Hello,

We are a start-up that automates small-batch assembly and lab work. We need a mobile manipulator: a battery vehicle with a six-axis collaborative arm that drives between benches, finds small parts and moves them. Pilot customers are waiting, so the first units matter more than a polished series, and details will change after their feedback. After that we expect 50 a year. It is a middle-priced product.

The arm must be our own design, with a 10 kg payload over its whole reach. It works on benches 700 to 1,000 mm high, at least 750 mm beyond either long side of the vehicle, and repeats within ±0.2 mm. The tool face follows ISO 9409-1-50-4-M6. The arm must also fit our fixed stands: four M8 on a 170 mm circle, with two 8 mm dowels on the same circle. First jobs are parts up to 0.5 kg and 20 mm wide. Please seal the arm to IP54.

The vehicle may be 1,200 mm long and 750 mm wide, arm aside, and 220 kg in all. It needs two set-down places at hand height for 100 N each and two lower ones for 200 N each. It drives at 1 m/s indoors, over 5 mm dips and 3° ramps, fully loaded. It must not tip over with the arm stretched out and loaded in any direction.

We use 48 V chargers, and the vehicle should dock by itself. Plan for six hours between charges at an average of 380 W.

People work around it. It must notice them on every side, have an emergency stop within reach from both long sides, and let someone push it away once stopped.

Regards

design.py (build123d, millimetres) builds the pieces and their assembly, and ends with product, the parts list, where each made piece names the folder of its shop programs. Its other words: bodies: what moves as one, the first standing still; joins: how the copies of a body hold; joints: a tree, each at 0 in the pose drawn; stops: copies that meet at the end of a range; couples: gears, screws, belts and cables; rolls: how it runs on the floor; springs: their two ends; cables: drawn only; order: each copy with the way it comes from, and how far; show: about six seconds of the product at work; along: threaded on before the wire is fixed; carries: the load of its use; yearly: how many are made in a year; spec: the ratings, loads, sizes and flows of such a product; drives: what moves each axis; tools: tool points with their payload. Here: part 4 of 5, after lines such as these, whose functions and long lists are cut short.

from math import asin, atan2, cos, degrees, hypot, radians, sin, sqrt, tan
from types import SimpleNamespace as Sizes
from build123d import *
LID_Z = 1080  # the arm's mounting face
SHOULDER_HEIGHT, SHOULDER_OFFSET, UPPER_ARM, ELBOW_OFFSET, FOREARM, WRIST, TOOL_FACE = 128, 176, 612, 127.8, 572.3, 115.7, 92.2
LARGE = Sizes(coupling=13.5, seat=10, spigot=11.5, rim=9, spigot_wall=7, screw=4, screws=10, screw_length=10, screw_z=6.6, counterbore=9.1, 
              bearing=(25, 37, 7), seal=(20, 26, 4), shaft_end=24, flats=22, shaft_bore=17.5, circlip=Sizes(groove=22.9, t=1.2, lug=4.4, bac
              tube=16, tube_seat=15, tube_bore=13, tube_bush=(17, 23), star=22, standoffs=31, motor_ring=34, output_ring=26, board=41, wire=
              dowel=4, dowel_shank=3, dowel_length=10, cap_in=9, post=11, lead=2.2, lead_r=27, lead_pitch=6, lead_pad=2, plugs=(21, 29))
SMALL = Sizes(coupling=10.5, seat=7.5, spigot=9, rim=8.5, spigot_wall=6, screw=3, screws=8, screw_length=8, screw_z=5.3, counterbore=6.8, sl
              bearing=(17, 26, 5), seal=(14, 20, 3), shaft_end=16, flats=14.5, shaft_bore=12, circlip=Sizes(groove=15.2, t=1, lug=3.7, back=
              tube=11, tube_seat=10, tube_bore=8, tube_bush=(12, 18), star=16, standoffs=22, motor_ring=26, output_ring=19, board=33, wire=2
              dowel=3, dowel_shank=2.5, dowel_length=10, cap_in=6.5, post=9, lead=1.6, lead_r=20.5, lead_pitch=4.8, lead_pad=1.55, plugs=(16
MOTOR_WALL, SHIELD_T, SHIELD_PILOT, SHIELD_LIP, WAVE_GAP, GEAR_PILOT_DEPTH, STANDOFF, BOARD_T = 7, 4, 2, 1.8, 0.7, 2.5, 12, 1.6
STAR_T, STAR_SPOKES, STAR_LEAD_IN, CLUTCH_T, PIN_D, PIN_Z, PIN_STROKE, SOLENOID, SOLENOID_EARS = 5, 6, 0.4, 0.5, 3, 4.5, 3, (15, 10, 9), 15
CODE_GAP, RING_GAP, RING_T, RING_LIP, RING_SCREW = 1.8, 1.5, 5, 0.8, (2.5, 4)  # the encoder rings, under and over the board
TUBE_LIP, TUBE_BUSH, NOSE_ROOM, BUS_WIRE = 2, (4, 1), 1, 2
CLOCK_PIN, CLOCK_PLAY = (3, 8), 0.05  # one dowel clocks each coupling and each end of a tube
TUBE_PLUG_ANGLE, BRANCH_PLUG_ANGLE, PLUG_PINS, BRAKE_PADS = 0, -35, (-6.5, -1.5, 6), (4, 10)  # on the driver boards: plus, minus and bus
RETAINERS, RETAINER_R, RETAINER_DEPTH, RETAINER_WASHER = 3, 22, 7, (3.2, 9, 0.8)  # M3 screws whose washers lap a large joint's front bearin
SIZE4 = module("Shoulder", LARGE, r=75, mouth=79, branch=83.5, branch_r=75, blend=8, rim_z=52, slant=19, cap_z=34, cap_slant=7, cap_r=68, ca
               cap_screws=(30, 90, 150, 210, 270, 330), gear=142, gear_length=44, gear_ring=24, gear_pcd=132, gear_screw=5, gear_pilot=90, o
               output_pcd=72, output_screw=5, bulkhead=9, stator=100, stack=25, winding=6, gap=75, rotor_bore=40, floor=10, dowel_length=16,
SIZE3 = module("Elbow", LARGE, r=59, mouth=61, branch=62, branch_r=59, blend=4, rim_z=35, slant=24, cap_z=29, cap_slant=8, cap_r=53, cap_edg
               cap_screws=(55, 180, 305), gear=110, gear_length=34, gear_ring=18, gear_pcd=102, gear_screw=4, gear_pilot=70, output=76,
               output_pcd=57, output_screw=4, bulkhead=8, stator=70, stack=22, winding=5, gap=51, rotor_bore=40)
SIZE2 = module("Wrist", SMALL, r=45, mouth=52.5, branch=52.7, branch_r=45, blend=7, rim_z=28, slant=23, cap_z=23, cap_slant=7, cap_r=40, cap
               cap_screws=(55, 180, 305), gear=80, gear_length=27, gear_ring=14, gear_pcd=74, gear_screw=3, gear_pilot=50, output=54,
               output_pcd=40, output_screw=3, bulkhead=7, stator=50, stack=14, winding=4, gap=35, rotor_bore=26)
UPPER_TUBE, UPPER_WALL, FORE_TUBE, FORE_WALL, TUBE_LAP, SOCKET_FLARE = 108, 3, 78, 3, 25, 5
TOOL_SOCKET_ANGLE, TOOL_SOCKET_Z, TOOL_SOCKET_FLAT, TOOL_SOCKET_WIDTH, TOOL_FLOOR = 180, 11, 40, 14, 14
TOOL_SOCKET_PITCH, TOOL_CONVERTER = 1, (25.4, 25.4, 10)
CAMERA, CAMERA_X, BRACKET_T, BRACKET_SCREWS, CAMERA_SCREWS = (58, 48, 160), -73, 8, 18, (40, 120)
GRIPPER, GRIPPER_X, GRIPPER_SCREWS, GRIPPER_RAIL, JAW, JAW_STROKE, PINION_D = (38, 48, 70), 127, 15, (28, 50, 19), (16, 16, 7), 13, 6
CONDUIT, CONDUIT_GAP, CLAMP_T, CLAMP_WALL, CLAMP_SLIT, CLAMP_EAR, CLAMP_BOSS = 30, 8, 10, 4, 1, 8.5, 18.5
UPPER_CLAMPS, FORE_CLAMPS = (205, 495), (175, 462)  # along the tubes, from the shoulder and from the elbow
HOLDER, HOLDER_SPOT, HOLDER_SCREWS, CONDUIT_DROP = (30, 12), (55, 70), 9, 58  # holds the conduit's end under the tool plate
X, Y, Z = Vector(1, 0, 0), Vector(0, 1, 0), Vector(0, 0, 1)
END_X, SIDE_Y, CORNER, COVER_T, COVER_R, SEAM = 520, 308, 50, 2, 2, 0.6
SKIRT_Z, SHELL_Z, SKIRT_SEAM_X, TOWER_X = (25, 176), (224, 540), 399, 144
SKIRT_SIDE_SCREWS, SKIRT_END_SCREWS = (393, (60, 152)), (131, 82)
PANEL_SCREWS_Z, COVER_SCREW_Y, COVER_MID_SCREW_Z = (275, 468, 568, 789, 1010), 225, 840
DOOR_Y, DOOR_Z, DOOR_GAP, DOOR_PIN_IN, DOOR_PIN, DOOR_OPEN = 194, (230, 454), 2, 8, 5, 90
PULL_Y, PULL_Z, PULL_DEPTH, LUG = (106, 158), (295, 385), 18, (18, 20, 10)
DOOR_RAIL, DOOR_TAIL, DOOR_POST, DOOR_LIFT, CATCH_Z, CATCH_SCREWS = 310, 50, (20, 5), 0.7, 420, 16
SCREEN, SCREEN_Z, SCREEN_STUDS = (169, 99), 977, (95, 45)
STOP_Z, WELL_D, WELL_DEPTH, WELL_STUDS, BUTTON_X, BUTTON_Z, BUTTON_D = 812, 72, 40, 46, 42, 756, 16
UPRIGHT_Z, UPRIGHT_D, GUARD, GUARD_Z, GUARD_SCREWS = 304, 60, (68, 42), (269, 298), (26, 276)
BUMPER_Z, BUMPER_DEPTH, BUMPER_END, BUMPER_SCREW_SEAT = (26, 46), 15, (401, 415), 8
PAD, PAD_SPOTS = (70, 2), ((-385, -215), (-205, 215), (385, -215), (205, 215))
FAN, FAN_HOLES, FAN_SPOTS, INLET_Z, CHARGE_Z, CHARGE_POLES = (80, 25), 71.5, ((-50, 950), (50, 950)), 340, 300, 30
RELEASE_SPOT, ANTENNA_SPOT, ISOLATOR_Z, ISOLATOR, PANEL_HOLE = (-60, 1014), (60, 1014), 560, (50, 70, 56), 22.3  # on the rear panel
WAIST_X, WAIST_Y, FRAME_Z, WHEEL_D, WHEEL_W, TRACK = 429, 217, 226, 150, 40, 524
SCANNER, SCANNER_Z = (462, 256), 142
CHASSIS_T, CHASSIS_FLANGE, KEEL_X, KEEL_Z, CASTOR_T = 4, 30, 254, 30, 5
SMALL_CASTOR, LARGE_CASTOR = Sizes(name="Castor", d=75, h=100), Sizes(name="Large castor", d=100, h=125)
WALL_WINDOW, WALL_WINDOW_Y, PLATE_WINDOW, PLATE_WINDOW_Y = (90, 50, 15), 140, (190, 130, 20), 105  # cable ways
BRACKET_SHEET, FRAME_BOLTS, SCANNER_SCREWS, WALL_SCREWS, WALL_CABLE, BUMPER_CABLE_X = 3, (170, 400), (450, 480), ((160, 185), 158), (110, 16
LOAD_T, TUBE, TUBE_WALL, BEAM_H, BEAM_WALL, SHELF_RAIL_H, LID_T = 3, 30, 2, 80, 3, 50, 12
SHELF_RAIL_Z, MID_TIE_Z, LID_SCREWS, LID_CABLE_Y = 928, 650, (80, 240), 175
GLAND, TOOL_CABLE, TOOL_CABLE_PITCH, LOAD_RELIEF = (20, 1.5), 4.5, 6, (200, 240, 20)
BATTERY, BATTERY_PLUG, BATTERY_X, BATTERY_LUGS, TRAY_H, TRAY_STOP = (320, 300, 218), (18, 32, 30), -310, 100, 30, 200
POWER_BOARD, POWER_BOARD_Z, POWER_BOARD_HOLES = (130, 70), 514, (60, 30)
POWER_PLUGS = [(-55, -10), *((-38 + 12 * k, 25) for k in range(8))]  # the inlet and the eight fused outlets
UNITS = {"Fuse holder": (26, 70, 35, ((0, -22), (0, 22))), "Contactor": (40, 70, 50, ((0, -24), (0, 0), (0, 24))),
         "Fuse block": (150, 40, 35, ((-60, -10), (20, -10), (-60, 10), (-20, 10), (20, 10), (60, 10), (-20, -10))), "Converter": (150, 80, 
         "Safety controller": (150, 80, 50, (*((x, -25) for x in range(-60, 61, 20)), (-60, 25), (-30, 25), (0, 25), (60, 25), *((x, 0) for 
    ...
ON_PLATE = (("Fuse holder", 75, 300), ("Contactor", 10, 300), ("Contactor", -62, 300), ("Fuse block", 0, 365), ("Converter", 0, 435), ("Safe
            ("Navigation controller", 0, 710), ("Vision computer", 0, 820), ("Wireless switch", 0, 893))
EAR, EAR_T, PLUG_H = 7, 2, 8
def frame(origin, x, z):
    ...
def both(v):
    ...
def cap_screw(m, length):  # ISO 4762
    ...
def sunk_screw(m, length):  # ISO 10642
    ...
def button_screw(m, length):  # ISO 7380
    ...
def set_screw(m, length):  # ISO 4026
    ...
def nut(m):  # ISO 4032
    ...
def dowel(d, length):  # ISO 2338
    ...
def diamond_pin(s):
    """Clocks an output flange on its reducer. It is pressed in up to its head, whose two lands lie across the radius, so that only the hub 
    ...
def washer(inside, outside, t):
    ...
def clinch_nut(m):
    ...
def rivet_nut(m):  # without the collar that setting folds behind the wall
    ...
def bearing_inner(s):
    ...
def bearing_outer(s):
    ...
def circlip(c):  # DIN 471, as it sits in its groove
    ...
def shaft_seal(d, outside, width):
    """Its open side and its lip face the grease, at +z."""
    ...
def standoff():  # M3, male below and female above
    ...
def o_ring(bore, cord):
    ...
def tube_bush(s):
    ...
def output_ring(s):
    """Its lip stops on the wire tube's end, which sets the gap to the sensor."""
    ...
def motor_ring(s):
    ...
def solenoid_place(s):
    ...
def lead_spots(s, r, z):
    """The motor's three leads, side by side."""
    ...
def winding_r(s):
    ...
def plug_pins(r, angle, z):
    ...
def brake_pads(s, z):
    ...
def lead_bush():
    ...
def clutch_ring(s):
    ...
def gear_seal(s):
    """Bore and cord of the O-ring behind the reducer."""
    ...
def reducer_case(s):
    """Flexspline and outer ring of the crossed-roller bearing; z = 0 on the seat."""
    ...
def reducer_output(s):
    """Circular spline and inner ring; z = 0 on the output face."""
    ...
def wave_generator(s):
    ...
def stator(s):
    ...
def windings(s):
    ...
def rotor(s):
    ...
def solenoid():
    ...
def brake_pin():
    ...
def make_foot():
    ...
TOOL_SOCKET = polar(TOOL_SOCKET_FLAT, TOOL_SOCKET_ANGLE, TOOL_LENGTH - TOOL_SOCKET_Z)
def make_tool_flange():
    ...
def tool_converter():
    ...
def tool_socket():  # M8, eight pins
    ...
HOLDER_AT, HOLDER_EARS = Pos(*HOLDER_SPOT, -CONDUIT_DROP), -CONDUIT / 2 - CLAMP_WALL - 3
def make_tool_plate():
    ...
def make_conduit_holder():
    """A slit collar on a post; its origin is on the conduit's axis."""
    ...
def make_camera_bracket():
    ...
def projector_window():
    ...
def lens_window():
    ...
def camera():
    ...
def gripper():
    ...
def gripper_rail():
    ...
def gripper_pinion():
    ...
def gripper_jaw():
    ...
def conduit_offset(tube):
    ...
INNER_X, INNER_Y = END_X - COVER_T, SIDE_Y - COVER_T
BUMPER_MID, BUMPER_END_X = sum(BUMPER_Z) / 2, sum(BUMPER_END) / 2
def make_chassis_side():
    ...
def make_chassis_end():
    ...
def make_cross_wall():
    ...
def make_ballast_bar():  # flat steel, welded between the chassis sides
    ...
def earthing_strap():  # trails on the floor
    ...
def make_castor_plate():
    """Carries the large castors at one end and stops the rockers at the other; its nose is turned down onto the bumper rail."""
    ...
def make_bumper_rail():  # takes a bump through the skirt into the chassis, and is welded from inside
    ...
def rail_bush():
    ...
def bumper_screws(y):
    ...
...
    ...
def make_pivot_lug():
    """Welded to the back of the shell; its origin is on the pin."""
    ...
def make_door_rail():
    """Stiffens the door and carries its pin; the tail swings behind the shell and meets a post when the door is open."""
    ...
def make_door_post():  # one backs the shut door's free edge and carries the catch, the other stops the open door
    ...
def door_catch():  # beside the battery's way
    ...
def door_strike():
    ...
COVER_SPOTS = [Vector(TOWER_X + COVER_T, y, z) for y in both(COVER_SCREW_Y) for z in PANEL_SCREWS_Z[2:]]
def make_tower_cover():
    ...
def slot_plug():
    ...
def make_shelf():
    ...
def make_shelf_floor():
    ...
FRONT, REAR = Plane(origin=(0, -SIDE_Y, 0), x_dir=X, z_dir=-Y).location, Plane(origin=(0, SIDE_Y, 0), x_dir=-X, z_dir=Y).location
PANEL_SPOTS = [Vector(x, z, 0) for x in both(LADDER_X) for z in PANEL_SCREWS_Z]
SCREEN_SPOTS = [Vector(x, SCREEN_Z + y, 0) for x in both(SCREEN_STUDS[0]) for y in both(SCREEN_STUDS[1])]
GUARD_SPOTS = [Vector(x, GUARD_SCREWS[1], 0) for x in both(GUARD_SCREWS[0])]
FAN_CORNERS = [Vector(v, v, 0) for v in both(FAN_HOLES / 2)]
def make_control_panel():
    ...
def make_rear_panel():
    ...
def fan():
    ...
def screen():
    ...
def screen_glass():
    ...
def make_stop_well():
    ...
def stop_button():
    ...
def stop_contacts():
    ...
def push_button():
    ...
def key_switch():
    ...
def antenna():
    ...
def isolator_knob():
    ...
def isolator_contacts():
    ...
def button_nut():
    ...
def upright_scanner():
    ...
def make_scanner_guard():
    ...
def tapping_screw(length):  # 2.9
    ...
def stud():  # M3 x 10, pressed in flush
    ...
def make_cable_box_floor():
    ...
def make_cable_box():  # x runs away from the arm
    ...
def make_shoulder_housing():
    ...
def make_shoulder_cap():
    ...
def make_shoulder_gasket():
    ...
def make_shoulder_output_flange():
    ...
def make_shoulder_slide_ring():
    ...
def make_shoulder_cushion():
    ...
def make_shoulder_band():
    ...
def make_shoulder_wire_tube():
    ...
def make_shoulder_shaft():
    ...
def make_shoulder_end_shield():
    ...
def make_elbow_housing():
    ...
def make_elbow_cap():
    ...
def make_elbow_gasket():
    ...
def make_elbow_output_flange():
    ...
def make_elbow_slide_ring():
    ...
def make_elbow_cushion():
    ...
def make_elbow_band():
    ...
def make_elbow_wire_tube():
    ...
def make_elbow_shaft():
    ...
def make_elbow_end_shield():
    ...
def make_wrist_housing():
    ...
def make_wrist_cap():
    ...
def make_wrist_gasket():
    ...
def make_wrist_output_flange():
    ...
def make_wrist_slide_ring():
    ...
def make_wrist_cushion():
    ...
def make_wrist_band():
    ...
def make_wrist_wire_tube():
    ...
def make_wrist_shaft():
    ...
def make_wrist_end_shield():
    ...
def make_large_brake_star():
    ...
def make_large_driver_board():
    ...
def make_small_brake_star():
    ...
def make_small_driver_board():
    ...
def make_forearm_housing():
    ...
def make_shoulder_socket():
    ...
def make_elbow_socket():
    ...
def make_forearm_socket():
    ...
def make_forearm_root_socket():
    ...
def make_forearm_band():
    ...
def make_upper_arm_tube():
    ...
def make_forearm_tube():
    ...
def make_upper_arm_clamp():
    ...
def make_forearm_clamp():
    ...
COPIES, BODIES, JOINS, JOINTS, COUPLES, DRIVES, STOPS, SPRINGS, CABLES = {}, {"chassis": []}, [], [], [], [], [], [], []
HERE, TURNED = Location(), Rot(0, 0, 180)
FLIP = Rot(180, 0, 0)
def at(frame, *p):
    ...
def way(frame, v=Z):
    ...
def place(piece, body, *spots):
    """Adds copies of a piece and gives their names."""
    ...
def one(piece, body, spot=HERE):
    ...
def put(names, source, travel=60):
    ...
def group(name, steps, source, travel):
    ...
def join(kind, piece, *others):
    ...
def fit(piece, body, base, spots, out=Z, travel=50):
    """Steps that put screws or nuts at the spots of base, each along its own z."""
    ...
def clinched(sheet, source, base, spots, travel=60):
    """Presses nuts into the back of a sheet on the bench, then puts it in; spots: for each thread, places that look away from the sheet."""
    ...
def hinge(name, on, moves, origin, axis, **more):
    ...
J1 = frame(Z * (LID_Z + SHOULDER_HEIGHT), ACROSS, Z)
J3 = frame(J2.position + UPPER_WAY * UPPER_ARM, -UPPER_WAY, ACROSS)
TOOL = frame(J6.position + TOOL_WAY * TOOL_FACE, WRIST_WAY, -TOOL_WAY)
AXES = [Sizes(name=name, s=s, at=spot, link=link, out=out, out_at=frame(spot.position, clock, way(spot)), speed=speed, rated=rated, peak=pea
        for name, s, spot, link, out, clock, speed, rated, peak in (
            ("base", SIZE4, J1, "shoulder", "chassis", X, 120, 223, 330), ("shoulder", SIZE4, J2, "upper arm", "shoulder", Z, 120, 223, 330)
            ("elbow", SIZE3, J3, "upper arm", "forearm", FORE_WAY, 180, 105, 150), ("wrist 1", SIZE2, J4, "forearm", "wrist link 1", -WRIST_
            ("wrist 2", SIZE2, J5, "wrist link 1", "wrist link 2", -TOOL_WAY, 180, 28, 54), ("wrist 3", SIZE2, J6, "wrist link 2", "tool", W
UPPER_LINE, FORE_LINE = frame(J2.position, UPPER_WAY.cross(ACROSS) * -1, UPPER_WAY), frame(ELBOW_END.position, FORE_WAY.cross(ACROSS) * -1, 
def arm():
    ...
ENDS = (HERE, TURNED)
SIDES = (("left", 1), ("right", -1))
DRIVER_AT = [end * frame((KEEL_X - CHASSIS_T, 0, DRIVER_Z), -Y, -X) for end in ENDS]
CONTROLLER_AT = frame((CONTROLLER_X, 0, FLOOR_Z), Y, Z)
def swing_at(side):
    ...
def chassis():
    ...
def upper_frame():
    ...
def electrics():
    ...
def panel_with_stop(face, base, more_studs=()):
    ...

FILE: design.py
def covers():
    black = lambda base, spots, out=Z, length=8: fit(f"Black screw M4x{length}", "chassis", base, spots, out)
    steps = []
    for k, end in enumerate(ENDS):
        wall, ledge, rubber = one("End skirt", "chassis", end), one("Skirt ledge", "chassis", end), one("Bumper", "chassis", end)
        join("weld", wall, ledge)
        join("glue", wall, rubber)
        steps += group(f"end skirt {k + 1}", [put(wall, Z), put(ledge, Z), put(rubber, way(end, X), 130)], way(end, X), 140)
        steps += fit("Bumper end", "chassis", end, bumper_screws(SIDE_Y)) + fit("White screw M3x16", "chassis", end, bumper_screws(SIDE_Y + BUMPER_SCREW_SEAT))
        steps += black(end, [(END_X, y, SKIRT_END_SCREWS[1]) for y in both(SKIRT_END_SCREWS[0])], X)
        steps += [put(one("Side skirt", "chassis", end), way(end, Y), 110), *black(end, side_skirt_screws(SIDE_Y), Y)]
    leaf, strike = one("Door", "door"), one("Door strike", "door")
    pull = one("Door pull", "door", frame((-INNER_X, sum(PULL_Y) / 2 + 6, sum(PULL_Z) / 2), Y, X))
    rails = place("Door rail", "door", *[Pos(DOOR_PIVOT + Z * z) for z in (DOOR_Z[0], DOOR_Z[1] - LUG[2])])
    pins = [one(piece, "door", Pos(DOOR_PIVOT + Z * z)) for piece, z in (("Dowel 5x20", DOOR_Z[0] - LUG[2]), ("Dowel 5x16", DOOR_Z[1] - 8))]
    join("weld", leaf, pull, *rails)
    join("glue", leaf, strike)
    for pair in zip(rails, pins):
        join("press", *pair)
    steps += [put(one("Door washer", "chassis", Pos(DOOR_PIVOT + Z * FLOOR_Z)), Z)]
    steps += group("door", [put(leaf, X), put(pull, X), put(rails, X), put(pins[0], -Z), put(pins[1], Z), put(strike, X)], Z, 30)
    steps += [put(one("Door washer", "chassis", Pos(DOOR_PIVOT + Z * DOOR_Z[1])), Z)]
    hinge("door", "chassis", "door", DOOR_PIVOT + Z * DOOR_Z[0], Z, range=[0, DOOR_OPEN], holds_by=[strike, "Door catch-1"])
    STOPS.extend([{"joint": "door", "at": 0, "between": [strike, "Door catch-1"]}, {"joint": "door", "at": DOOR_OPEN, "between": [rails[0], "Door post-2"]}])
    wall, eye = one("Door shell", "chassis", TURNED), one("Pivot lug", "chassis", Pos(DOOR_PIVOT + Z * (DOOR_Z[1] + 1 + DOOR_LIFT)))
    join("weld", wall, eye)
    steps += [{"group": "door shell", "steps": [put(wall, X), put(eye, X)]}, {"put": ["@door shell"], "path": [Z * 12, X * -400]}]
    plug = [one("Charge block", "chassis"), *place("Charge contact", "chassis", *[Pos(END_X + 5, y, CHARGE_Z) for y in both(CHARGE_POLES)])]
    steps += group("charge shell", [put(one("Charge shell", "chassis"), X), put(plug, X), *fit("Black screw M4x12", "chassis", HERE, [p + X * 5 for p in CHARGE_SPOTS], X),
                                    *fit("Nut M4", "chassis", HERE, [p - X * COVER_T for p in CHARGE_SPOTS], -X)], X, 400)
    decks = []
    for k, end in enumerate(ENDS):
        out = way(end, X)
        decks.append(one("Deck", "chassis", end))
        cover, blank = one("Tower cover", "chassis", end), one("Slot plug", "chassis", end)
        join("press", cover, blank)
        shelf, underside = one("Shelf", "chassis", end), one("Shelf floor", "chassis", end)
        join("weld", shelf, underside)
        steps += [put(cover, out, 400), *clinched(decks[k], Z, end, {4: [p * FLIP for p in shell_screws(2 * COVER_T)]}, 80),
                  *black(end, [p + Z * SHELL_Z[1] for p in POST_SPOTS]), *black(end, shell_screws(0)),
                  *black(end, COVER_SPOTS, X, 12), *fit("White screw M4x12", "chassis", end, [(TOWER_X + COVER_T, 0, COVER_MID_SCREW_Z)], X), put(blank, out),
                  *group(f"shelf {k + 1}", [put(shelf, Z), put(underside, -Z)], out, 400), *black(end, shelf_screws(0)[:1]), *fit("White screw M4x8", "chassis", end, shelf_screws(0)[1:])]
    for x, y in PAD_SPOTS:
        steps.append(put(pad := one("Deck pad", "chassis", Pos(x, y, SHELL_Z[1])), Z))
        join("glue", pad, decks[x < 0])
    face, on_face = one("Control panel", "chassis", FRONT), lambda piece, x, z, depth=0: one(piece, "chassis", FRONT * Pos(x, z, -depth))
    controls = [*panel_with_stop(face, FRONT, SCREEN_SPOTS), put([on_face("Screen", 0, SCREEN_Z), on_face("Screen glass", 0, SCREEN_Z)], Y),
                *fit("Nut M3", "chassis", FRONT, [p - Z * (COVER_T + 3) for p in SCREEN_SPOTS], -Z)]
    for piece, x in zip(("Power button", "Reset button"), both(BUTTON_X)):
        controls += [put(on_face(piece, x, BUTTON_Z), -Y), put(on_face("Button nut", x, BUTTON_Z, COVER_T), Y)]
    controls += [put(on_face("Upright scanner", 0, UPRIGHT_Z), Y), put(on_face("Scanner guard", 0, UPRIGHT_Z), -Y),
                 *fit("Tapping screw 2.9x16", "chassis", FRONT, [p - Z * (COVER_T + 3) for p in GUARD_SPOTS], -Z)]
    steps += group("control panel", controls, -Y, 120) + black(FRONT, PANEL_SPOTS, Z, 12)
    vents = panel_with_stop(one("Rear panel", "chassis", REAR), REAR)
    for outside, inside, spot in (("Brake key switch", "Button nut", RELEASE_SPOT), ("Antenna", "Button nut", ANTENNA_SPOT), ("Isolator knob", "Isolator contacts", (0, ISOLATOR_Z))):
        vents += [put(one(outside, "chassis", REAR * Pos(*spot, 0)), Y), put(one(inside, "chassis", REAR * Pos(*spot, -COVER_T)), -Y)]
    for x, z in FAN_SPOTS:
        spot = REAR * Pos(x, z, 0)
        vents += [put(one("Fan", "chassis", spot * Pos(0, 0, -COVER_T)), -Y), *fit("Black screw M4x35", "chassis", spot, FAN_CORNERS),
                  *fit("Nut M4", "chassis", spot, [p - Z * (COVER_T + FAN[1]) for p in FAN_CORNERS], -Z)]
    return steps + group("rear panel", vents, Y, 80) + black(REAR, PANEL_SPOTS, Z, 12)


ORDER = chassis() + upper_frame() + electrics() + arm() + covers()


# ================================================================ cables; only the conduit and its two ends show
RED, BLACK, BUS, NETWORK, SAFE = "#c02020 plastic", "black rubber", "#d8b820 plastic", "#3060b0 plastic", "#808488 plastic"
CONDUIT_LOOK, BEND = "#dcdde8 plastic", 3.2  # bend radius in diameters
LAYERS = range(130, 205, 5)  # behind the electrical plate the cables cross in these layers, taken in turn


def cable(d, finish, *stations):
    """Straight runs between the stations (body, place), with a bend at each."""
    points = [Vector(p) for _, p in stations]
    runs = [b - a for a, b in zip(points, points[1:])]
    wants = [0, *(BEND * d * tan(radians(a.get_angle(b)) / 2) for a, b in zip(runs, runs[1:])), 0]
    room = [min(1, run.length / max(a + b, 0.1)) for run, a, b in zip(runs, wants, wants[1:])]
    backs = [want * min(room[max(k - 1, 0):k + 1]) for k, want in enumerate(wants)]
    through = []
    for k, run in enumerate(runs):
        along = run.normalized()
        steps = [(stations[k][0], points[k] + along * backs[k], along), (stations[k + 1][0], points[k + 1] - along * backs[k + 1], along)]
        if k and run.get_angle(runs[k - 1]) > 45:  # the middle of the bend
            before = runs[k - 1].normalized()
            crown = points[k] + (along - before).normalized() * backs[k] * tan(radians(run.get_angle(before)) / 4)
            steps.insert(0, (stations[k][0], crown, (along + before).normalized()))
        for body, p, heading in steps:
            if not through or (p - through[-1][1]).length > 0.3:
                through.append([body, p, heading])
    CABLES.append({"d": d, "finish": finish, "through": through})


def on(body, base, *points):
    return [(body, at(base, p)) for p in points]


def via_tube(a, k, d):
    """Wire k of the three, from inside the wire tube over to its plug; d is the thickest of them."""
    s = a.s
    pin, beside = plug_pins(s.plugs[0], TUBE_PLUG_ANGLE, s.board_z + BOARD_T)[k], Y * (k - 1) * d
    crest = s.encoder_z + RING_T + BEND * d
    return on(a.link, a.at, beside + Z * crest, (pin.X, pin.Y, crest), pin)


def via_branch(a, k, d):
    """From its other plug over the board's edge, down beside the motor and into the branch."""
    s, beside = a.s, (k - 1) * d
    pin, down = plug_pins(s.plugs[1], BRANCH_PLUG_ANGLE, s.board_z + BOARD_T)[k], Vector((s.shield_r + s.r - s.wall) / 2, beside, 0)
    crest = s.tube_end + BEND * d
    return on(a.link, a.at, pin, (pin.X, pin.Y, crest), down + Z * crest, down + Z * 12, (s.branch - 2, beside, 0))


def unit_plug(base, name, n):
    _, _, depth, plugs = UNITS[name]
    return at(base, *plugs[n], depth + PLUG_H)


def arm_wires():
    base, shoulder, elbow, wrist_1, wrist_2, wrist_3 = AXES
    thick, thin, source = LARGE.wire, SMALL.wire, unit_plug(CONTROLLER_AT, "Arm controller", 0)
    for k, finish in enumerate((RED, BLACK, BUS)):
        large, small = (BUS_WIRE, BUS_WIRE) if finish == BUS else (thick, thin)
        riser = on("chassis", Pos(way(J1, Y) * (k - 1) * thick), source, source + Z * 70, (0, -80, source.Z + 70), (0, -80, 980), (0, 0, 1030), (0, 0, LID_Z + 25))
        cable(large, finish, *riser, *via_tube(base, k, thick))
        cable(large, finish, *via_branch(base, k, thick), *via_tube(shoulder, k, thick))
        cable(large, finish, *via_branch(shoulder, k, thick), *via_branch(elbow, k, thick)[::-1])
        cable(small, finish, *via_tube(elbow, k, thin)[::-1], *on("forearm", J3, (0, (k - 1) * thin, -ELBOW_OFFSET)), *via_branch(wrist_1, k, thin)[::-1])
        for first, second in ((wrist_1, wrist_2), (wrist_2, wrist_3)):
            cable(small, finish, *via_tube(first, k, thin)[::-1], *via_branch(second, k, thin)[::-1])
        y = (k - 1) * thin
        plug, over = (8 - TOOL_SOCKET_FLAT, y, TOOL_SOCKET.Z), TOOL_FLOOR + TOOL_CONVERTER[2]
        if finish == BUS:
            cable(small, finish, *via_tube(wrist_3, k, thin)[::-1], *on("tool", TOOL, (0, y, over + 8), (-21, y, over + 8), (-21, y, TOOL_SOCKET.Z), plug))
        else:
            cable(small, finish, *via_tube(wrist_3, k, thin)[::-1], *on("tool", TOOL, (0, y, over)))
            cable(BUS_WIRE, finish, *on("tool", TOOL, (-TOOL_CONVERTER[0] / 2, y, TOOL_SOCKET.Z), plug))
    for a in AXES:
        s, top = a.s, a.s.shield_z + SHIELD_T
        for start, pad, finish in zip(lead_spots(s, winding_r(s), s.stack_z + s.stack + s.winding), lead_spots(s, s.lead_r, s.board_z), (RED, BUS, BLACK)):
            crest = s.board_z + 12
            over = [(start.X, start.Y, crest), (pad.X, pad.Y, crest), pad + Z * BOARD_T] if winding_r(s) > s.board else [(start.X, start.Y, top + 3), pad - Z * 2, pad]
            cable(s.lead, finish, *on(a.link, a.at, start, *over))
        for side, pad, finish in zip(both(1), brake_pads(s, s.board_z), (RED, BLACK)):
            start = at(solenoid_place(s), BRAKE_PADS[0], side * SOLENOID[1] / 2, top + PIN_Z)
            cable(1, finish, *on(a.link, a.at, start, (pad.X, pad.Y, start.Z), pad))


def harness(d, finish, first, second):
    """Each end: its corners from the plug on, and the x and z at which it enters the cable's layer."""
    y = LAYERS[len(CABLES) % len(LAYERS)]
    cable(d, finish, *on("chassis", HERE, *first[0], (first[1], y, first[2]), (second[1], y, second[2]), *second[0][::-1]))


def on_plate(k, n):
    name, x, z = ON_PLATE[k]
    p = unit_plug(ELECTRICS * Pos(x, z, 0), name, n)
    return [p], p.X, p.Z


def on_board(n):
    p = at(ELECTRICS * Pos(0, POWER_BOARD_Z, STANDOFF + BOARD_T), *POWER_PLUGS[n], 0)
    return [p], p.X, p.Z


def from_above(plug, x, rise=60):
    return [plug, plug + Z * rise], x, plug.Z + rise


def over_battery(plug, rise):
    return [plug, plug + Z * rise, plug + Vector(BATTERY[0] - 20, 0, rise)], -60, plug.Z + rise


def from_below(corners, x):
    """Up from the chassis through the load plate's rear window."""
    return [*corners, (x, 105, 165)], x, 340


def from_front(plug, side, z):
    """Round the electrical plate's edge."""
    return [plug, (plug.X, -150, plug.Z), (side * 126, -60, z), (side * 126, 70, z)], side * 85, z


def from_rear(x, z, depth):
    plug = at(REAR, x, z, -depth)
    return [plug], plug.X, plug.Z


def vehicle_wires():
    fuse, first, second, branches, converter, safety, navigation, vision, switch = ([on_plate(k, n) for n in range(len(UNITS[name][3]))] for k, (name, _, _) in enumerate(ON_PLATE))
    minus, plus, charging = (over_battery(p, 55 + 10 * k) for k, p in enumerate(BATTERY_PLUGS))
    controller = [from_above(unit_plug(CONTROLLER_AT, "Arm controller", n), 70, 70 + 8 * n) for n in range(8)]
    live, switched = (from_rear(0, ISOLATOR_Z + z, COVER_T + ISOLATOR[2]) for z in both(20))
    release = from_rear(*RELEASE_SPOT, 28)
    for a, b in ((plus, fuse[1]), (fuse[0], live), (switched, first[2]), (first[0], second[2]), (second[0], branches[1]), (switched, branches[0]), (branches[3], controller[1])):
        harness(7, RED, a, b)
    harness(7, BLACK, minus, controller[2])
    harness(3, RED, branches[2], converter[0])
    harness(3, BLACK, minus, converter[0])
    harness(3, RED, branches[6], release)
    for y, finish in zip(both(CHARGE_POLES), (RED, BLACK)):
        dock = Vector(END_X - 14, y, CHARGE_Z)
        harness(6, finish, charging, ([dock, dock - X * 60, (dock.X - 60, y, 510), (150, 80 + y / 3, 510)], 60, 510))
    harness(6, BLACK, converter[1], on_board(0))
    screen_plug = at(FRONT, 0, SCREEN_Z, -35 - PLUG_H)
    screen_end = [screen_plug, screen_plug + Y * 60, (-70, -100, SCREEN_Z)], -70, SCREEN_Z
    fans = [([p, p - Y * 25], p.X, p.Z - 40) for p in (at(REAR, x, z - FAN[0] / 2 + 1, -COVER_T - FAN[1]) for x, z in FAN_SPOTS)]
    for n, loads in enumerate(([safety[7]], [navigation[0]], [vision[0]], [switch[0]], [screen_end], fans, [controller[5]], [controller[7]])):
        for load in loads:
            harness(3.5, BLACK, on_board(n + 1), load)
    for a, b in ((navigation[6], switch[1]), (vision[1], switch[2]), (controller[4], switch[3]), (navigation[5], safety[10]), (navigation[7], screen_end),
                 (navigation[4], from_front(at(FRONT, 0, UPRIGHT_Z, -45 - PLUG_H), -1, UPRIGHT_Z))):
        harness(5, NETWORK, a, b)
    harness(3, BLACK, switch[6], from_rear(*ANTENNA_SPOT, 22))
    power, reset = (from_front(at(FRONT, x, BUTTON_Z, -28), side, 720) for x, side in zip(both(BUTTON_X), both(1)))
    for a, b in ((safety[0], first[1]), (safety[6], second[1]), (safety[3], controller[3]), (safety[8], from_front(at(FRONT, 0, STOP_Z, -WELL_DEPTH - 45), 1, 740)),
                 (safety[15], from_rear(0, STOP_Z, WELL_DEPTH + 45)), (safety[16], release), (safety[9], reset), (converter[2], power)):
        harness(4, SAFE, a, b)
    for k, (end, (name, side)) in enumerate(zip(ENDS, SIDES)):
        plugs = [unit_plug(DRIVER_AT[k], "Wheel driver", n) for n in range(7)]
        driver = lambda n, x: from_below([plugs[n], plugs[n] - way(end, X) * 50], side * x)
        for d, finish, source, n, x in ((5, RED, branches[4 + k], 0, 10), (5, BLACK, minus, 0, 17), (4, BUS, navigation[1 + 2 * k], 1, 24),
                                        (4, SAFE, safety[11 + k], 4, 31), (4, SAFE, safety[13 + k], 5, 38), (3, RED, release, 6, 45)):
            harness(d, finish, source, driver(n, x))
        for n, (d, y) in enumerate(((7, -13), (5, 13))):  # motor with brake, and encoder
            plug, source = at(swing_at(side), -38, y, -160), plugs[2 + n]
            cable(d, BLACK, *on(f"{name} swing arm", HERE, plug, plug - X * (55 - 15 * n)), *on("chassis", HERE, (plug.X - 55 + 15 * n, plug.Y, source.Z + 10 * n), source - way(end, X) * 50, source))
        inward = lambda x, dy, dz: [at(end, v, WALL_CABLE[0] + dy, WALL_CABLE[1] + dz) for v in (x, KEEL_X - 20)] + [at(end, 110, WALL_CABLE[0] + dy, 135)]
        for dx, dy, finish, target, x in ((-7, 3, SAFE, safety[1 + 3 * k], 55), (7, -3, NETWORK, switch[4 + k], 62)):
            eye = Vector(SCANNER[0] + dx, SCANNER[1] - 55, SCANNER_Z + 15)
            harness(5, finish, target, from_below([at(end, eye), at(end, eye - Y * 45), *inward(eye.X, dy, 2.2)], side * x))
        for dy, finish in zip(both(1.2), (SAFE, BLACK)):
            edge = [at(end, x, WALL_CABLE[0] + dy, BUMPER_MID) for x in (END_X, BUMPER_CABLE_X)]
            harness(2, finish, safety[2 + 3 * k], from_below([*edge, *inward(BUMPER_CABLE_X, dy, -3)], side * (70 + dy)))
    for (corners, x, z), dx in zip((controller[6], vision[2]), both(TOOL_CABLE_PITCH / 2)):  # the gripper's and the camera's cable
        up = [Vector(p) + X * dx for p in ((0, LID_CABLE_Y, 960), (0, LID_CABLE_Y, LID_Z + 22), (-28, 110, LID_Z + 22), (-24, 122, 1165), CONDUIT_START)]
        cable(TOOL_CABLE, BLACK, *on("chassis", HERE, *corners, (x, LID_CABLE_Y, z), *up))


# Four clamps and the holder under the tool plate grip the conduit, and the gland in the arm plate grips its cables; the loops between hang as drawn.
# Their slack serves, from the pose as drawn, base +-120, wrist 1 +-90, wrist 2 -45 to +90 and wrist 3 +-180 degrees. These are the safety limits set
# in the arm controller while this tooling is fitted; the joints themselves turn further.
CONDUIT_START, CONDUIT_END = Vector(15, 160, 1168), Vector(62, 30, -CONDUIT_DROP)  # on the vehicle, and on the tool


def conduit():
    held = lambda body, line, tube, heights: [[body, at(line, conduit_offset(tube), 0, z + dz), way(line)] for z in heights for dz in both(CLAMP_T / 2)]
    free = lambda body, *points: [[body, Vector(p), None] for p in points]
    through = [["chassis", CONDUIT_START, Vector(0.85, 0.5, 0)], *free("shoulder", (110, 165, 1185), (165, 90, 1225), (135, 0, 1275)), *free("upper arm", (50, -65, 1319), (-25, -120, 1330)),
               *held("upper arm", UPPER_LINE, UPPER_TUBE, UPPER_CLAMPS),
               *free("upper arm", (-75, -196, 1735), (-120, -210, 1744), (-190, -208, 1708), (-246, -188, 1652), (-265, -160, 1580), (-230, -115, 1525), (-160, -40, 1510)),
               *free("forearm", (-95, 45, 1540), (-35, 105, 1605), (0, 110, 1675), (40, 50, 1760), (95, -5, 1775)), *held("forearm", FORE_LINE, FORE_TUBE, FORE_CLAMPS[:1]),
               *free("forearm", (265, 0, 1640)), *held("forearm", FORE_LINE, FORE_TUBE, FORE_CLAMPS[1:]), *free("forearm", (430, 25, 1490)),
               *free("wrist link 2", (540, 25, 1505), (640, 60, 1480)), *free("tool", *(at(TOOL, p) for p in ((210, 145, 110), (200, 165, 25), (145, 160, -35), (83, 130, -55)))),
               *[["tool", at(TOOL * HOLDER_AT, 0, y, 0), way(TOOL, -Y)] for y in both(-HOLDER[1] / 2)], ["tool", at(TOOL, CONDUIT_END), way(TOOL, Vector(0.4, -0.9, 0))]]
    for before, here, after in zip(through, through[1:], through[2:]):
        here[2] = (here[1] - before[1]).normalized() + (after[1] - here[1]).normalized() if here[2] is None else here[2]
    CABLES.append({"d": CONDUIT, "finish": CONDUIT_LOOK, "through": [[body, p, along.normalized()] for body, p, along in through]})
    cable(TOOL_CABLE, BLACK, *on("tool", TOOL, CONDUIT_END, (72, 8, -54), (90, 0, -34), (GRIPPER_X - GRIPPER[0] / 2, 0, -30)))
    cable(TOOL_CABLE, BLACK, *on("tool", TOOL, CONDUIT_END, (66, 10, -CONDUIT_DROP), (CAMERA_X + CAMERA[0] / 2, 10, -CONDUIT_DROP)))


arm_wires()
vehicle_wires()
conduit()


def copies(piece, shape):
    return [spot * shape for spot in COPIES[piece]]


if __name__ == "__main__":
    assembly = Compound(children=[
        *copies("Chassis side", make_chassis_side()),  # Chassis side
        *copies("Chassis end", make_chassis_end()),  # Chassis end
        *copies("Cross wall", make_cross_wall()),  # Cross wall
        *copies("Ballast bar", make_ballast_bar()),  # Ballast bar
        *copies("Castor plate", make_castor_plate()),  # Castor plate
        *copies("Skirt bracket", make_skirt_bracket()),  # Skirt bracket
        *copies("Bumper rail", make_bumper_rail()),  # Bumper rail
        *copies("Swing axle", make_swing_axle()),  # Swing axle
        *copies("Swing arm", make_swing_arm()),  # Swing arm
        *copies("Swing spring", make_swing_spring()),  # Swing spring
        *copies("Spring lug", make_spring_lug()),  # Spring lug
        *copies("Spring cap", make_spring_cap()),  # Spring cap
        *copies("Castor seat", make_castor_seat()),  # Castor seat
        *copies("Scanner bracket", make_scanner_bracket()),  # Scanner bracket

        *copies("Load plate", make_load_plate()),  # Load plate
        *copies("Battery tray", make_battery_tray()),  # Battery tray
        *copies("Tower post", make_tower_post()),  # Tower post
        *copies("Tower rail", make_tower_rail()),  # Tower rail
        *copies("Shelf rail", make_shelf_rail()),  # Shelf rail
        *copies("Top beam", make_top_beam()),  # Top beam
        *copies("Tower tie", make_tower_tie()),  # Tower tie
        *copies("Shelf strut", make_shelf_strut()),  # Shelf strut
        *copies("Shelf bracket", make_shelf_bracket()),  # Shelf bracket
        *copies("Deck post", make_deck_post()),  # Deck post
        *copies("Arm plate", make_arm_plate()),  # Arm plate
        *copies("Electrical plate", make_electrical_plate()),  # Electrical plate
        *copies("Power board", make_power_board()),  # Power board
        *copies("End skirt", make_end_skirt()),  # End skirt
        *copies("Skirt ledge", make_skirt_ledge()),  # Skirt ledge
        *copies("Side skirt", make_side_skirt()),  # Side skirt
        *copies("Door shell", make_door_shell()),  # Door shell
        *copies("Charge shell", make_charge_shell()),  # Charge shell
        *copies("Deck", make_deck()),  # Deck
        *copies("Door", make_door()),  # Door
        *copies("Door pull", make_door_pull()),  # Door pull
        *copies("Tower cover", make_tower_cover()),  # Tower cover
        *copies("Shelf", make_shelf()),  # Shelf
        *copies("Shelf floor", make_shelf_floor()),  # Shelf floor
        *copies("Control panel", make_control_panel()),  # Control panel
        *copies("Rear panel", make_rear_panel()),  # Rear panel
        *copies("Cable box", make_cable_box()),  # Cable box
        *copies("Cable box floor", make_cable_box_floor()),  # Cable box floor
        *copies("Door rail", make_door_rail()),  # Door rail
        *copies("Pivot lug", make_pivot_lug()),  # Pivot lug
        *copies("Door post", make_door_post()),  # Door post
        *copies("Deck pad", make_deck_pad()),  # Deck pad
        *copies("Bumper end", make_bumper_end()),  # Bumper end
        *copies("Stop well", make_stop_well()),  # Stop well
        *copies("Scanner guard", make_scanner_guard()),  # Scanner guard
        *copies("Foot", make_foot()),  # Foot
        *copies("Shoulder housing", make_shoulder_housing()),  # Shoulder housing
        *copies("Shoulder cap", make_shoulder_cap()),  # Shoulder cap
        *copies("Shoulder gasket", make_shoulder_gasket()),  # Shoulder gasket
        *copies("Shoulder output flange", make_shoulder_output_flange()),  # Shoulder output flange
        *copies("Shoulder slide ring", make_shoulder_slide_ring()),  # Shoulder slide ring
        *copies("Shoulder cushion", make_shoulder_cushion()),  # Shoulder cushion
        *copies("Shoulder band", make_shoulder_band()),  # Shoulder band
        *copies("Shoulder wire tube", make_shoulder_wire_tube()),  # Shoulder wire tube
        *copies("Shoulder shaft", make_shoulder_shaft()),  # Shoulder shaft
        *copies("Shoulder end shield", make_shoulder_end_shield()),  # Shoulder end shield
        *copies("Shoulder reducer", reducer_case(SIZE4)),  # Shoulder reducer
        *copies("Shoulder reducer output", reducer_output(SIZE4)),  # Shoulder reducer output
        *copies("Shoulder wave generator", wave_generator(SIZE4)),  # Shoulder wave generator
        *copies("Shoulder stator", stator(SIZE4)),  # Shoulder stator
        *copies("Shoulder windings", windings(SIZE4)),  # Shoulder windings
        *copies("Shoulder rotor", rotor(SIZE4)),  # Shoulder rotor
        *copies("Shoulder tolerance ring", clutch_ring(SIZE4)),  # Shoulder tolerance ring
        *copies("Shoulder gear seal", o_ring(*gear_seal(SIZE4))),  # Shoulder gear seal
        *copies("Elbow housing", make_elbow_housing()),  # Elbow housing
        *copies("Elbow cap", make_elbow_cap()),  # Elbow cap
        *copies("Elbow gasket", make_elbow_gasket()),  # Elbow gasket
        *copies("Elbow output flange", make_elbow_output_flange()),  # Elbow output flange
        *copies("Elbow slide ring", make_elbow_slide_ring()),  # Elbow slide ring
        *copies("Elbow cushion", make_elbow_cushion()),  # Elbow cushion
        *copies("Elbow band", make_elbow_band()),  # Elbow band
        *copies("Elbow wire tube", make_elbow_wire_tube()),  # Elbow wire tube
        *copies("Elbow shaft", make_elbow_shaft()),  # Elbow shaft
        *copies("Elbow end shield", make_elbow_end_shield()),  # Elbow end shield
        *copies("Elbow reducer", reducer_case(SIZE3)),  # Elbow reducer
        *copies("Elbow reducer output", reducer_output(SIZE3)),  # Elbow reducer output
        *copies("Elbow wave generator", wave_generator(SIZE3)),  # Elbow wave generator
        *copies("Elbow stator", stator(SIZE3)),  # Elbow stator
        *copies("Elbow windings", windings(SIZE3)),  # Elbow windings
        *copies("Elbow rotor", rotor(SIZE3)),  # Elbow rotor
        *copies("Elbow tolerance ring", clutch_ring(SIZE3)),  # Elbow tolerance ring
        *copies("Elbow gear seal", o_ring(*gear_seal(SIZE3))),  # Elbow gear seal
        *copies("Wrist housing", make_wrist_housing()),  # Wrist housing
        *copies("Wrist cap", make_wrist_cap()),  # Wrist cap
        *copies("Wrist gasket", make_wrist_gasket()),  # Wrist gasket
        *copies("Wrist output flange", make_wrist_output_flange()),  # Wrist output flange
        *copies("Wrist slide ring", make_wrist_slide_ring()),  # Wrist slide ring
        *copies("Wrist cushion", make_wrist_cushion()),  # Wrist cushion
        *copies("Wrist band", make_wrist_band()),  # Wrist band
        *copies("Wrist wire tube", make_wrist_wire_tube()),  # Wrist wire tube
        *copies("Wrist shaft", make_wrist_shaft()),  # Wrist shaft
        *copies("Wrist end shield", make_wrist_end_shield()),  # Wrist end shield
        *copies("Wrist reducer", reducer_case(SIZE2)),  # Wrist reducer
        *copies("Wrist reducer output", reducer_output(SIZE2)),  # Wrist reducer output
        *copies("Wrist wave generator", wave_generator(SIZE2)),  # Wrist wave generator
        *copies("Wrist stator", stator(SIZE2)),  # Wrist stator
        *copies("Wrist windings", windings(SIZE2)),  # Wrist windings
        *copies("Wrist rotor", rotor(SIZE2)),  # Wrist rotor
        *copies("Wrist tolerance ring", clutch_ring(SIZE2)),  # Wrist tolerance ring
        *copies("Wrist gear seal", o_ring(*gear_seal(SIZE2))),  # Wrist gear seal
        *copies("Large brake star", make_large_brake_star()),  # Large brake star
        *copies("Large driver board", make_large_driver_board()),  # Large driver board
        *copies("Large bearing outer", bearing_outer(SIZE3)),  # Large bearing outer
        *copies("Large bearing inner", bearing_inner(SIZE3)),  # Large bearing inner
        *copies("Large wave washer", washer(SIZE3.bearing[1] - 4, SIZE3.bearing[1] - 0.4, WAVE_GAP)),  # Large wave washer
        *copies("Large motor encoder ring", motor_ring(SIZE3)),  # Large motor encoder ring
        *copies("Large output encoder ring", output_ring(SIZE3)),  # Large output encoder ring
        *copies("Large circlip", circlip(SIZE3.circlip)),  # Large circlip
        *copies("Large shaft seal", shaft_seal(*SIZE3.seal)),  # Large shaft seal
        *copies("Large tube bush", tube_bush(SIZE3)),  # Large tube bush
        *copies("Small brake star", make_small_brake_star()),  # Small brake star
        *copies("Small driver board", make_small_driver_board()),  # Small driver board
        *copies("Small bearing outer", bearing_outer(SIZE2)),  # Small bearing outer
        *copies("Small bearing inner", bearing_inner(SIZE2)),  # Small bearing inner
        *copies("Small wave washer", washer(SIZE2.bearing[1] - 4, SIZE2.bearing[1] - 0.4, WAVE_GAP)),  # Small wave washer
        *copies("Small motor encoder ring", motor_ring(SIZE2)),  # Small motor encoder ring
        *copies("Small output encoder ring", output_ring(SIZE2)),  # Small output encoder ring
        *copies("Small circlip", circlip(SIZE2.circlip)),  # Small circlip
        *copies("Small shaft seal", shaft_seal(*SIZE2.seal)),  # Small shaft seal
        *copies("Small tube bush", tube_bush(SIZE2)),  # Small tube bush
        *copies("Forearm housing", make_forearm_housing()),  # Forearm housing
        *copies("Shoulder socket", make_shoulder_socket()),  # Shoulder socket
        *copies("Elbow socket", make_elbow_socket()),  # Elbow socket
        *copies("Forearm socket", make_forearm_socket()),  # Forearm socket
        *copies("Forearm root socket", make_forearm_root_socket()),  # Forearm root socket
        *copies("Forearm band", make_forearm_band()),  # Forearm band
        *copies("Upper arm tube", make_upper_arm_tube()),  # Upper arm tube
        *copies("Forearm tube", make_forearm_tube()),  # Forearm tube
        *copies("Tool flange", make_tool_flange()),  # Tool flange
        *copies("Tool plate", make_tool_plate()),  # Tool plate
        *copies("Camera bracket", make_camera_bracket()),  # Camera bracket
        *copies("Upper arm clamp", make_upper_arm_clamp()),  # Upper arm clamp
        *copies("Forearm clamp", make_forearm_clamp()),  # Forearm clamp
        *copies("Conduit holder", make_conduit_holder()),  # Conduit holder
        *copies("Brake solenoid", solenoid()),  # Brake solenoid
        *copies("Brake pin", brake_pin()),  # Brake pin
        *copies("Lead bush", lead_bush()),  # Lead bush
        *copies("Standoff", standoff()),  # Standoff
        *copies("Tool socket", tool_socket()),  # Tool socket
        *copies("Tool converter", tool_converter()),  # Tool converter
        *copies("Camera", camera()),  # Camera
        *copies("Lens window", lens_window()),  # Lens window
        *copies("Projector window", projector_window()),  # Projector window
        *copies("Gripper", gripper()),  # Gripper
        *copies("Gripper rail", gripper_rail()),  # Gripper rail
        *copies("Gripper pinion", gripper_pinion()),  # Gripper pinion
        *copies("Gripper jaw", gripper_jaw()),  # Gripper jaw
        *copies("Castor top", castor_top()),  # Castor top
        *copies("Castor fork", castor_fork(SMALL_CASTOR)),  # Castor fork
        *copies("Castor wheel", castor_wheel(SMALL_CASTOR)),  # Castor wheel
        *copies("Large castor top", castor_top()),  # Large castor top
        *copies("Large castor fork", castor_fork(LARGE_CASTOR)),  # Large castor fork
        *copies("Large castor wheel", castor_wheel(LARGE_CASTOR)),  # Large castor wheel
        *copies("Wheel drive", wheel_drive()),  # Wheel drive
        *copies("Wheel drive shaft", wheel_shaft()),  # Wheel drive shaft
        *copies("Drive wheel hub", wheel_hub()),  # Drive wheel hub
        *copies("Drive tyre", tyre(124, WHEEL_D, WHEEL_W, 6)),  # Drive tyre
        *copies("Swing bush", bush()),  # Swing bush
        *copies("Washer M8", washer(8.4, 16, 1.6)),  # Washer M8
        *copies("Large washer M3", washer(*RETAINER_WASHER)),  # Large washer M3
        *copies("Large washer M8", washer(8.4, 24, 2)),  # Large washer M8
        *copies("Wheel washer", washer(6.4, 30, 2)),  # Wheel washer
        *copies("Door washer", washer(5.3, 10, 1)),  # Door washer
        *copies("Safety scanner", scanner()),  # Safety scanner
        *copies("Upright scanner", upright_scanner()),  # Upright scanner
        *copies("Wall grommet", grommet(CHASSIS_T)),  # Wall grommet
        *copies("Plate grommet", grommet(CASTOR_T)),  # Plate grommet
        *copies("Rail bush", rail_bush()),  # Rail bush
        *copies("Lid gland", gland()),  # Lid gland
        *copies("Battery", battery()),  # Battery
        *copies("Fuse holder", cased_unit("Fuse holder")),  # Fuse holder
        *copies("Fuse block", cased_unit("Fuse block")),  # Fuse block
        *copies("Contactor", cased_unit("Contactor")),  # Contactor
        *copies("Converter", cased_unit("Converter")),  # Converter
        *copies("Safety controller", cased_unit("Safety controller")),  # Safety controller
        *copies("Navigation controller", cased_unit("Navigation controller")),  # Navigation controller
        *copies("Vision computer", cased_unit("Vision computer")),  # Vision computer
        *copies("Wireless switch", cased_unit("Wireless switch")),  # Wireless switch
        *copies("Wheel driver", cased_unit("Wheel driver")),  # Wheel driver
        *copies("Arm controller", cased_unit("Arm controller")),  # Arm controller
        *copies("Earthing strap", earthing_strap()),  # Earthing strap
        *copies("Bumper", bumper()),  # Bumper
        *copies("Charge block", charge_block()),  # Charge block
        *copies("Charge contact", charge_contact()),  # Charge contact
        *copies("Door catch", door_catch()),  # Door catch
        *copies("Door strike", door_strike()),  # Door strike
        *copies("Slot plug", slot_plug()),  # Slot plug
        *copies("Panel stud", stud()),  # Panel stud
        *copies("Screen", screen()),  # Screen
        *copies("Screen glass", screen_glass()),  # Screen glass
        *copies("Stop button", stop_button()),  # Stop button
        *copies("Stop contacts", stop_contacts()),  # Stop contacts
        *copies("Power button", push_button()),  # Power button
        *copies("Reset button", push_button()),  # Reset button
        *copies("Brake key switch", key_switch()),  # Brake key switch
        *copies("Antenna", antenna()),  # Antenna
        *copies("Isolator knob", isolator_knob()),  # Isolator knob
        *copies("Isolator contacts", isolator_contacts()),  # Isolator contacts
        *copies("Button nut", button_nut()),  # Button nut
        *copies("Clinch nut M3", clinch_nut(3)),  # Clinch nut M3
        *copies("Clinch nut M4", clinch_nut(4)),  # Clinch nut M4
        *copies("Clinch nut M5", clinch_nut(5)),  # Clinch nut M5
        *copies("Clinch nut M6", clinch_nut(6)),  # Clinch nut M6
        *copies("Clinch nut M8", clinch_nut(8)),  # Clinch nut M8
        *copies("Rivet nut M4", rivet_nut(4)),  # Rivet nut M4
        *copies("Rivet nut M6", rivet_nut(6)),  # Rivet nut M6
        *copies("Plate edge guard", edge_guard(PLATE_WINDOW, LOAD_T)),  # Plate edge guard
        *copies("Wall edge guard", edge_guard(WALL_WINDOW, CHASSIS_T)),  # Wall edge guard
        *copies("Fan", fan()),  # Fan
        *copies("Cap screw M8x16", cap_screw(8, 16)),  # Cap screw M8x16
        *copies("Cap screw M8x12", cap_screw(8, 12)),  # Cap screw M8x12
        *copies("Cap screw M8x60", cap_screw(8, 60)),  # Cap screw M8x60
        *copies("Cap screw M4x6", cap_screw(4, 6)),  # Cap screw M4x6
        *copies("Cap screw M5x10", cap_screw(5, 10)),  # Cap screw M5x10
        *copies("Cap screw M4x10", cap_screw(4, 10)),  # Cap screw M4x10
        *copies("Sunk screw M5x25", sunk_screw(5, 25)),  # Sunk screw M5x25
        *copies("Cap screw M6x16", cap_screw(6, 16)),  # Cap screw M6x16
        *copies("Cap screw M6x12", cap_screw(6, 12)),  # Cap screw M6x12
        *copies("Cap screw M6x30", cap_screw(6, 30)),  # Cap screw M6x30
        *copies("Button screw M3x6", button_screw(3, 6)),  # Button screw M3x6
        *copies("Button screw M3x8", button_screw(3, 8)),  # Button screw M3x8
        *copies("Cap screw M4x12", cap_screw(4, 12)),  # Cap screw M4x12
        *copies("Cap screw M4x8", cap_screw(4, 8)),  # Cap screw M4x8
        *copies("Sunk screw M6x25", sunk_screw(6, 25)),  # Sunk screw M6x25
        *copies("White screw M3x6", button_screw(3, 6)),  # White screw M3x6
        *copies("White screw M3x16", button_screw(3, 16)),  # White screw M3x16
        *copies("Dowel 8x20", dowel(8, 20)),  # Dowel 8x20
        *copies("Cap screw M8x25", cap_screw(8, 25)),  # Cap screw M8x25
        *copies("Dowel 4x10", diamond_pin(SIZE3)),  # Dowel 4x10
        *copies("Dowel 4x16", diamond_pin(SIZE4)),  # Dowel 4x16
        *copies("Cap screw M3x10", cap_screw(3, 10)),  # Cap screw M3x10
        *copies("Cap screw M2x6", cap_screw(2, 6)),  # Cap screw M2x6
        *copies("Set screw M2.5x4", set_screw(*RING_SCREW)),  # Set screw M2.5x4
        *copies("Cap screw M5x35", cap_screw(5, 35)),  # Cap screw M5x35
        *copies("Cap screw M5x20", cap_screw(5, 20)),  # Cap screw M5x20
        *copies("Sunk screw M4x10", sunk_screw(4, 10)),  # Sunk screw M4x10
        *copies("Sunk screw M4x16", sunk_screw(4, 16)),  # Sunk screw M4x16
        *copies("Cap screw M4x25", cap_screw(4, 25)),  # Cap screw M4x25
        *copies("Sunk screw M3x8", sunk_screw(3, 8)),  # Sunk screw M3x8
        *copies("Dowel 3x10", diamond_pin(SIZE2)),  # Dowel 3x10
        *copies("Dowel 3x8", dowel(*CLOCK_PIN)),  # Dowel 3x8
        *copies("Cap screw M3x20", cap_screw(3, 20)),  # Cap screw M3x20
        *copies("Cap screw M3x30", cap_screw(3, 30)),  # Cap screw M3x30
        *copies("Cap screw M3x45", cap_screw(3, 45)),  # Cap screw M3x45
        *copies("Cap screw M3x16", cap_screw(3, 16)),  # Cap screw M3x16
        *copies("Cap screw M3x35", cap_screw(3, 35)),  # Cap screw M3x35
        *copies("Dowel 6x12", dowel(6, 12)),  # Dowel 6x12
        *copies("Cap screw M6x14", cap_screw(6, 14)),  # Cap screw M6x14
        *copies("Nut M3", nut(3)),  # Nut M3
        *copies("Cap screw M3x40", cap_screw(3, 40)),  # Cap screw M3x40
        *copies("Black screw M4x8", button_screw(4, 8)),  # Black screw M4x8
        *copies("Dowel 5x16", dowel(5, 16)),  # Dowel 5x16
        *copies("Dowel 5x20", dowel(5, 20)),  # Dowel 5x20
        *copies("Black screw M4x12", button_screw(4, 12)),  # Black screw M4x12
        *copies("Nut M4", nut(4)),  # Nut M4
        *copies("White screw M4x12", button_screw(4, 12)),  # White screw M4x12
        *copies("White screw M4x8", button_screw(4, 8)),  # White screw M4x8
        *copies("Tapping screw 2.9x16", tapping_screw(16)),  # Tapping screw 2.9x16
        *copies("Black screw M4x35", button_screw(4, 35)),  # Black screw M4x35
    ])

WHITE, CREAM, GREY, BLUE, ANODISED = "#eceef0 paint", "#e2decf paint", "#6b6f73 paint", "#92bfe8 paint", "aluminium"
SHOULDER_GEAR = "high-torque strain wave reducer, size 32, with crossed roller bearing and a bare hollow wave generator, 101 to 1, 281 N m average, 433 N m peak"
ELBOW_GEAR = "high-torque strain wave reducer, size 25, with crossed roller bearing and a bare hollow wave generator, 101 to 1, 140 N m average, 204 N m peak"
WRIST_GEAR = "strain wave reducer, size 17, with crossed roller bearing and a bare hollow wave generator, 101 to 1, 39 N m average, 54 N m peak"
SHOULDER_MOTOR = "frameless torque motor 100 x 25, 48 V, 3.4 N m at 18 A, 5.1 N m peak, 2100 rpm"
ELBOW_MOTOR = "frameless torque motor 70 x 22, 48 V, 1.6 N m at 13 A, 2.4 N m peak, 3100 rpm"
WRIST_MOTOR = "frameless torque motor 50 x 14, 48 V, 0.42 N m at 4.4 A, 1.2 N m peak, 3800 rpm"
BRAKE = "brake solenoid 48 V 2 W with return spring, stroke 3"
WHEEL_DRIVE = "servo gear motor 48 V 400 W, 1.27 N m, 3000 rpm, with brake, encoder and planetary gearbox 20 to 1"
DRIVE_WHEEL, CASTOR_UNIT = "polyurethane drive wheel 150 x 40, bore 20 with keyway, 250 kg", "AGV castor with swivel head, plate 77 x 67, wheel 75 x 25, 120 kg"
LARGE_CASTOR_UNIT = "AGV castor with swivel head, plate 77 x 67, wheel 100 x 25, 150 kg"
CAMERA_UNIT, GRIPPER_UNIT = "3D camera with projector, 12 W, power over Ethernet", "electric parallel gripper actuator with rack and pinion, 24 V 12 W, digital inputs and outputs, 50 N, stroke 26"
SCREEN_UNIT, STOP_UNIT = "touch screen 7 inch, 24 V 6 W", "mushroom stop switch for a 22 mm hole, twist release, two NC contacts, 24 V 3 A"
CHARGE_UNIT, CATCH_UNIT = "two-pole charging contact plate, 60 V 40 A", "magnetic catch with strike plate 30 x 12, 3 kg"
ISOLATOR_UNIT = "battery isolator switch for a 22 mm hole, lockable, 80 V DC 100 A"


def neck(d, pitch, start, end):
    """The outside thread of a part that goes through a panel."""
    return [{"male": True, "d": d, "pitch": pitch, "from": [0, 0, -start], "to": [0, 0, -end]}]


def made(folder, material, finish, **more):
    return {"folder": folder, "material": material, "finish": finish, **more}


PIECES = {
    "Chassis side": made("chassis_side", "mild steel S235", CREAM),
    "Chassis end": made("chassis_end", "mild steel S235", CREAM),
    "Cross wall": made("cross_wall", "mild steel S235", CREAM),
    "Ballast bar": made("ballast_bar", "mild steel S235", CREAM),
    "Castor plate": made("castor_plate", "mild steel S235", CREAM),
    "Skirt bracket": made("skirt_bracket", "mild steel S235", CREAM),
    "Bumper rail": made("bumper_rail", "mild steel S235", CREAM),
    "Swing axle": made("swing_axle", "steel C45", "blackened steel"),
    "Swing arm": made("swing_arm", "aluminium 6061-T6", ANODISED),
    "Swing spring": made("swing_spring", "spring steel", "blackened steel"),
    "Spring lug": made("spring_lug", "mild steel S235", CREAM),
    "Spring cap": made("spring_cap", "aluminium 6061-T6", ANODISED),
    "Castor seat": made("castor_seat", "mild steel S235", "zinc steel"),
    "Scanner bracket": made("scanner_bracket", "mild steel S235", "zinc steel"),
    "Load plate": made("load_plate", "mild steel S235", WHITE),
    "Battery tray": made("battery_tray", "mild steel S235", WHITE),
    "Tower post": made("tower_post", "mild steel S235", WHITE),
    "Tower rail": made("tower_rail", "mild steel S235", WHITE),
    "Shelf rail": made("shelf_rail", "mild steel S235", WHITE),
    "Top beam": made("top_beam", "mild steel S235", WHITE),
    "Tower tie": made("tower_tie", "mild steel S235", WHITE),
    "Shelf strut": made("shelf_strut", "mild steel S235", WHITE),
    "Shelf bracket": made("shelf_bracket", "mild steel S235", WHITE),
    "Deck post": made("deck_post", "aluminium 6061-T6", ANODISED),
    "Arm plate": made("arm_plate", "aluminium 6061-T6", WHITE),
    "Electrical plate": made("electrical_plate", "galvanised steel DX51D", "zinc steel"),
    "Power board": made("power_board", "FR4", "green"),
    "End skirt": made("end_skirt", "aluminium 5052-H32", WHITE),
    "Skirt ledge": made("skirt_ledge", "aluminium 5052-H32", WHITE),
    "Side skirt": made("side_skirt", "aluminium 5052-H32", WHITE),
    "Door shell": made("door_shell", "aluminium 5052-H32", WHITE),
    "Charge shell": made("charge_shell", "aluminium 5052-H32", WHITE),
    "Deck": made("deck", "aluminium 5052-H32", WHITE),
    "Door": made("door", "aluminium 5052-H32", WHITE),
    "Door pull": made("door_pull", "aluminium 5052-H32", WHITE),
    "Tower cover": made("tower_cover", "aluminium 5052-H32", WHITE),
    "Shelf": made("shelf", "aluminium 5052-H32", WHITE),
    "Shelf floor": made("shelf_floor", "aluminium 5052-H32", WHITE),
    "Control panel": made("control_panel", "aluminium 5052-H32", WHITE),
    "Rear panel": made("rear_panel", "aluminium 5052-H32", WHITE),
    "Cable box": made("cable_box", "aluminium 5052-H32", WHITE),
    "Cable box floor": made("cable_box_floor", "steel DC01", "black paint"),
    "Door rail": made("door_rail", "aluminium 6061-T6", WHITE),
    "Pivot lug": made("pivot_lug", "aluminium 6061-T6", WHITE),
    "Door post": made("door_post", "mild steel S235", WHITE),
    "Deck pad": made("deck_pad", "rubber EPDM", "black rubber"),
    "Bumper end": made("bumper_end", "PA12", "white plastic"),
    "Stop well": made("stop_well", "PA12", "#f5a80c paint"),
    "Scanner guard": made("scanner_guard", "PA12", WHITE),
    "Foot": made("foot", "aluminium 6061-T6", ANODISED),
    "Shoulder housing": made("shoulder_housing", "aluminium A356", GREY),
    "Shoulder cap": made("shoulder_cap", "PA12", BLUE),
    "Shoulder gasket": made("shoulder_gasket", "foam", "black rubber"),
    "Shoulder output flange": made("shoulder_output_flange", "aluminium 6061-T6", ANODISED),
    "Shoulder slide ring": made("shoulder_slide_ring", "PTFE", "white plastic"),
    "Shoulder cushion": made("shoulder_cushion", "foam", "black rubber"),
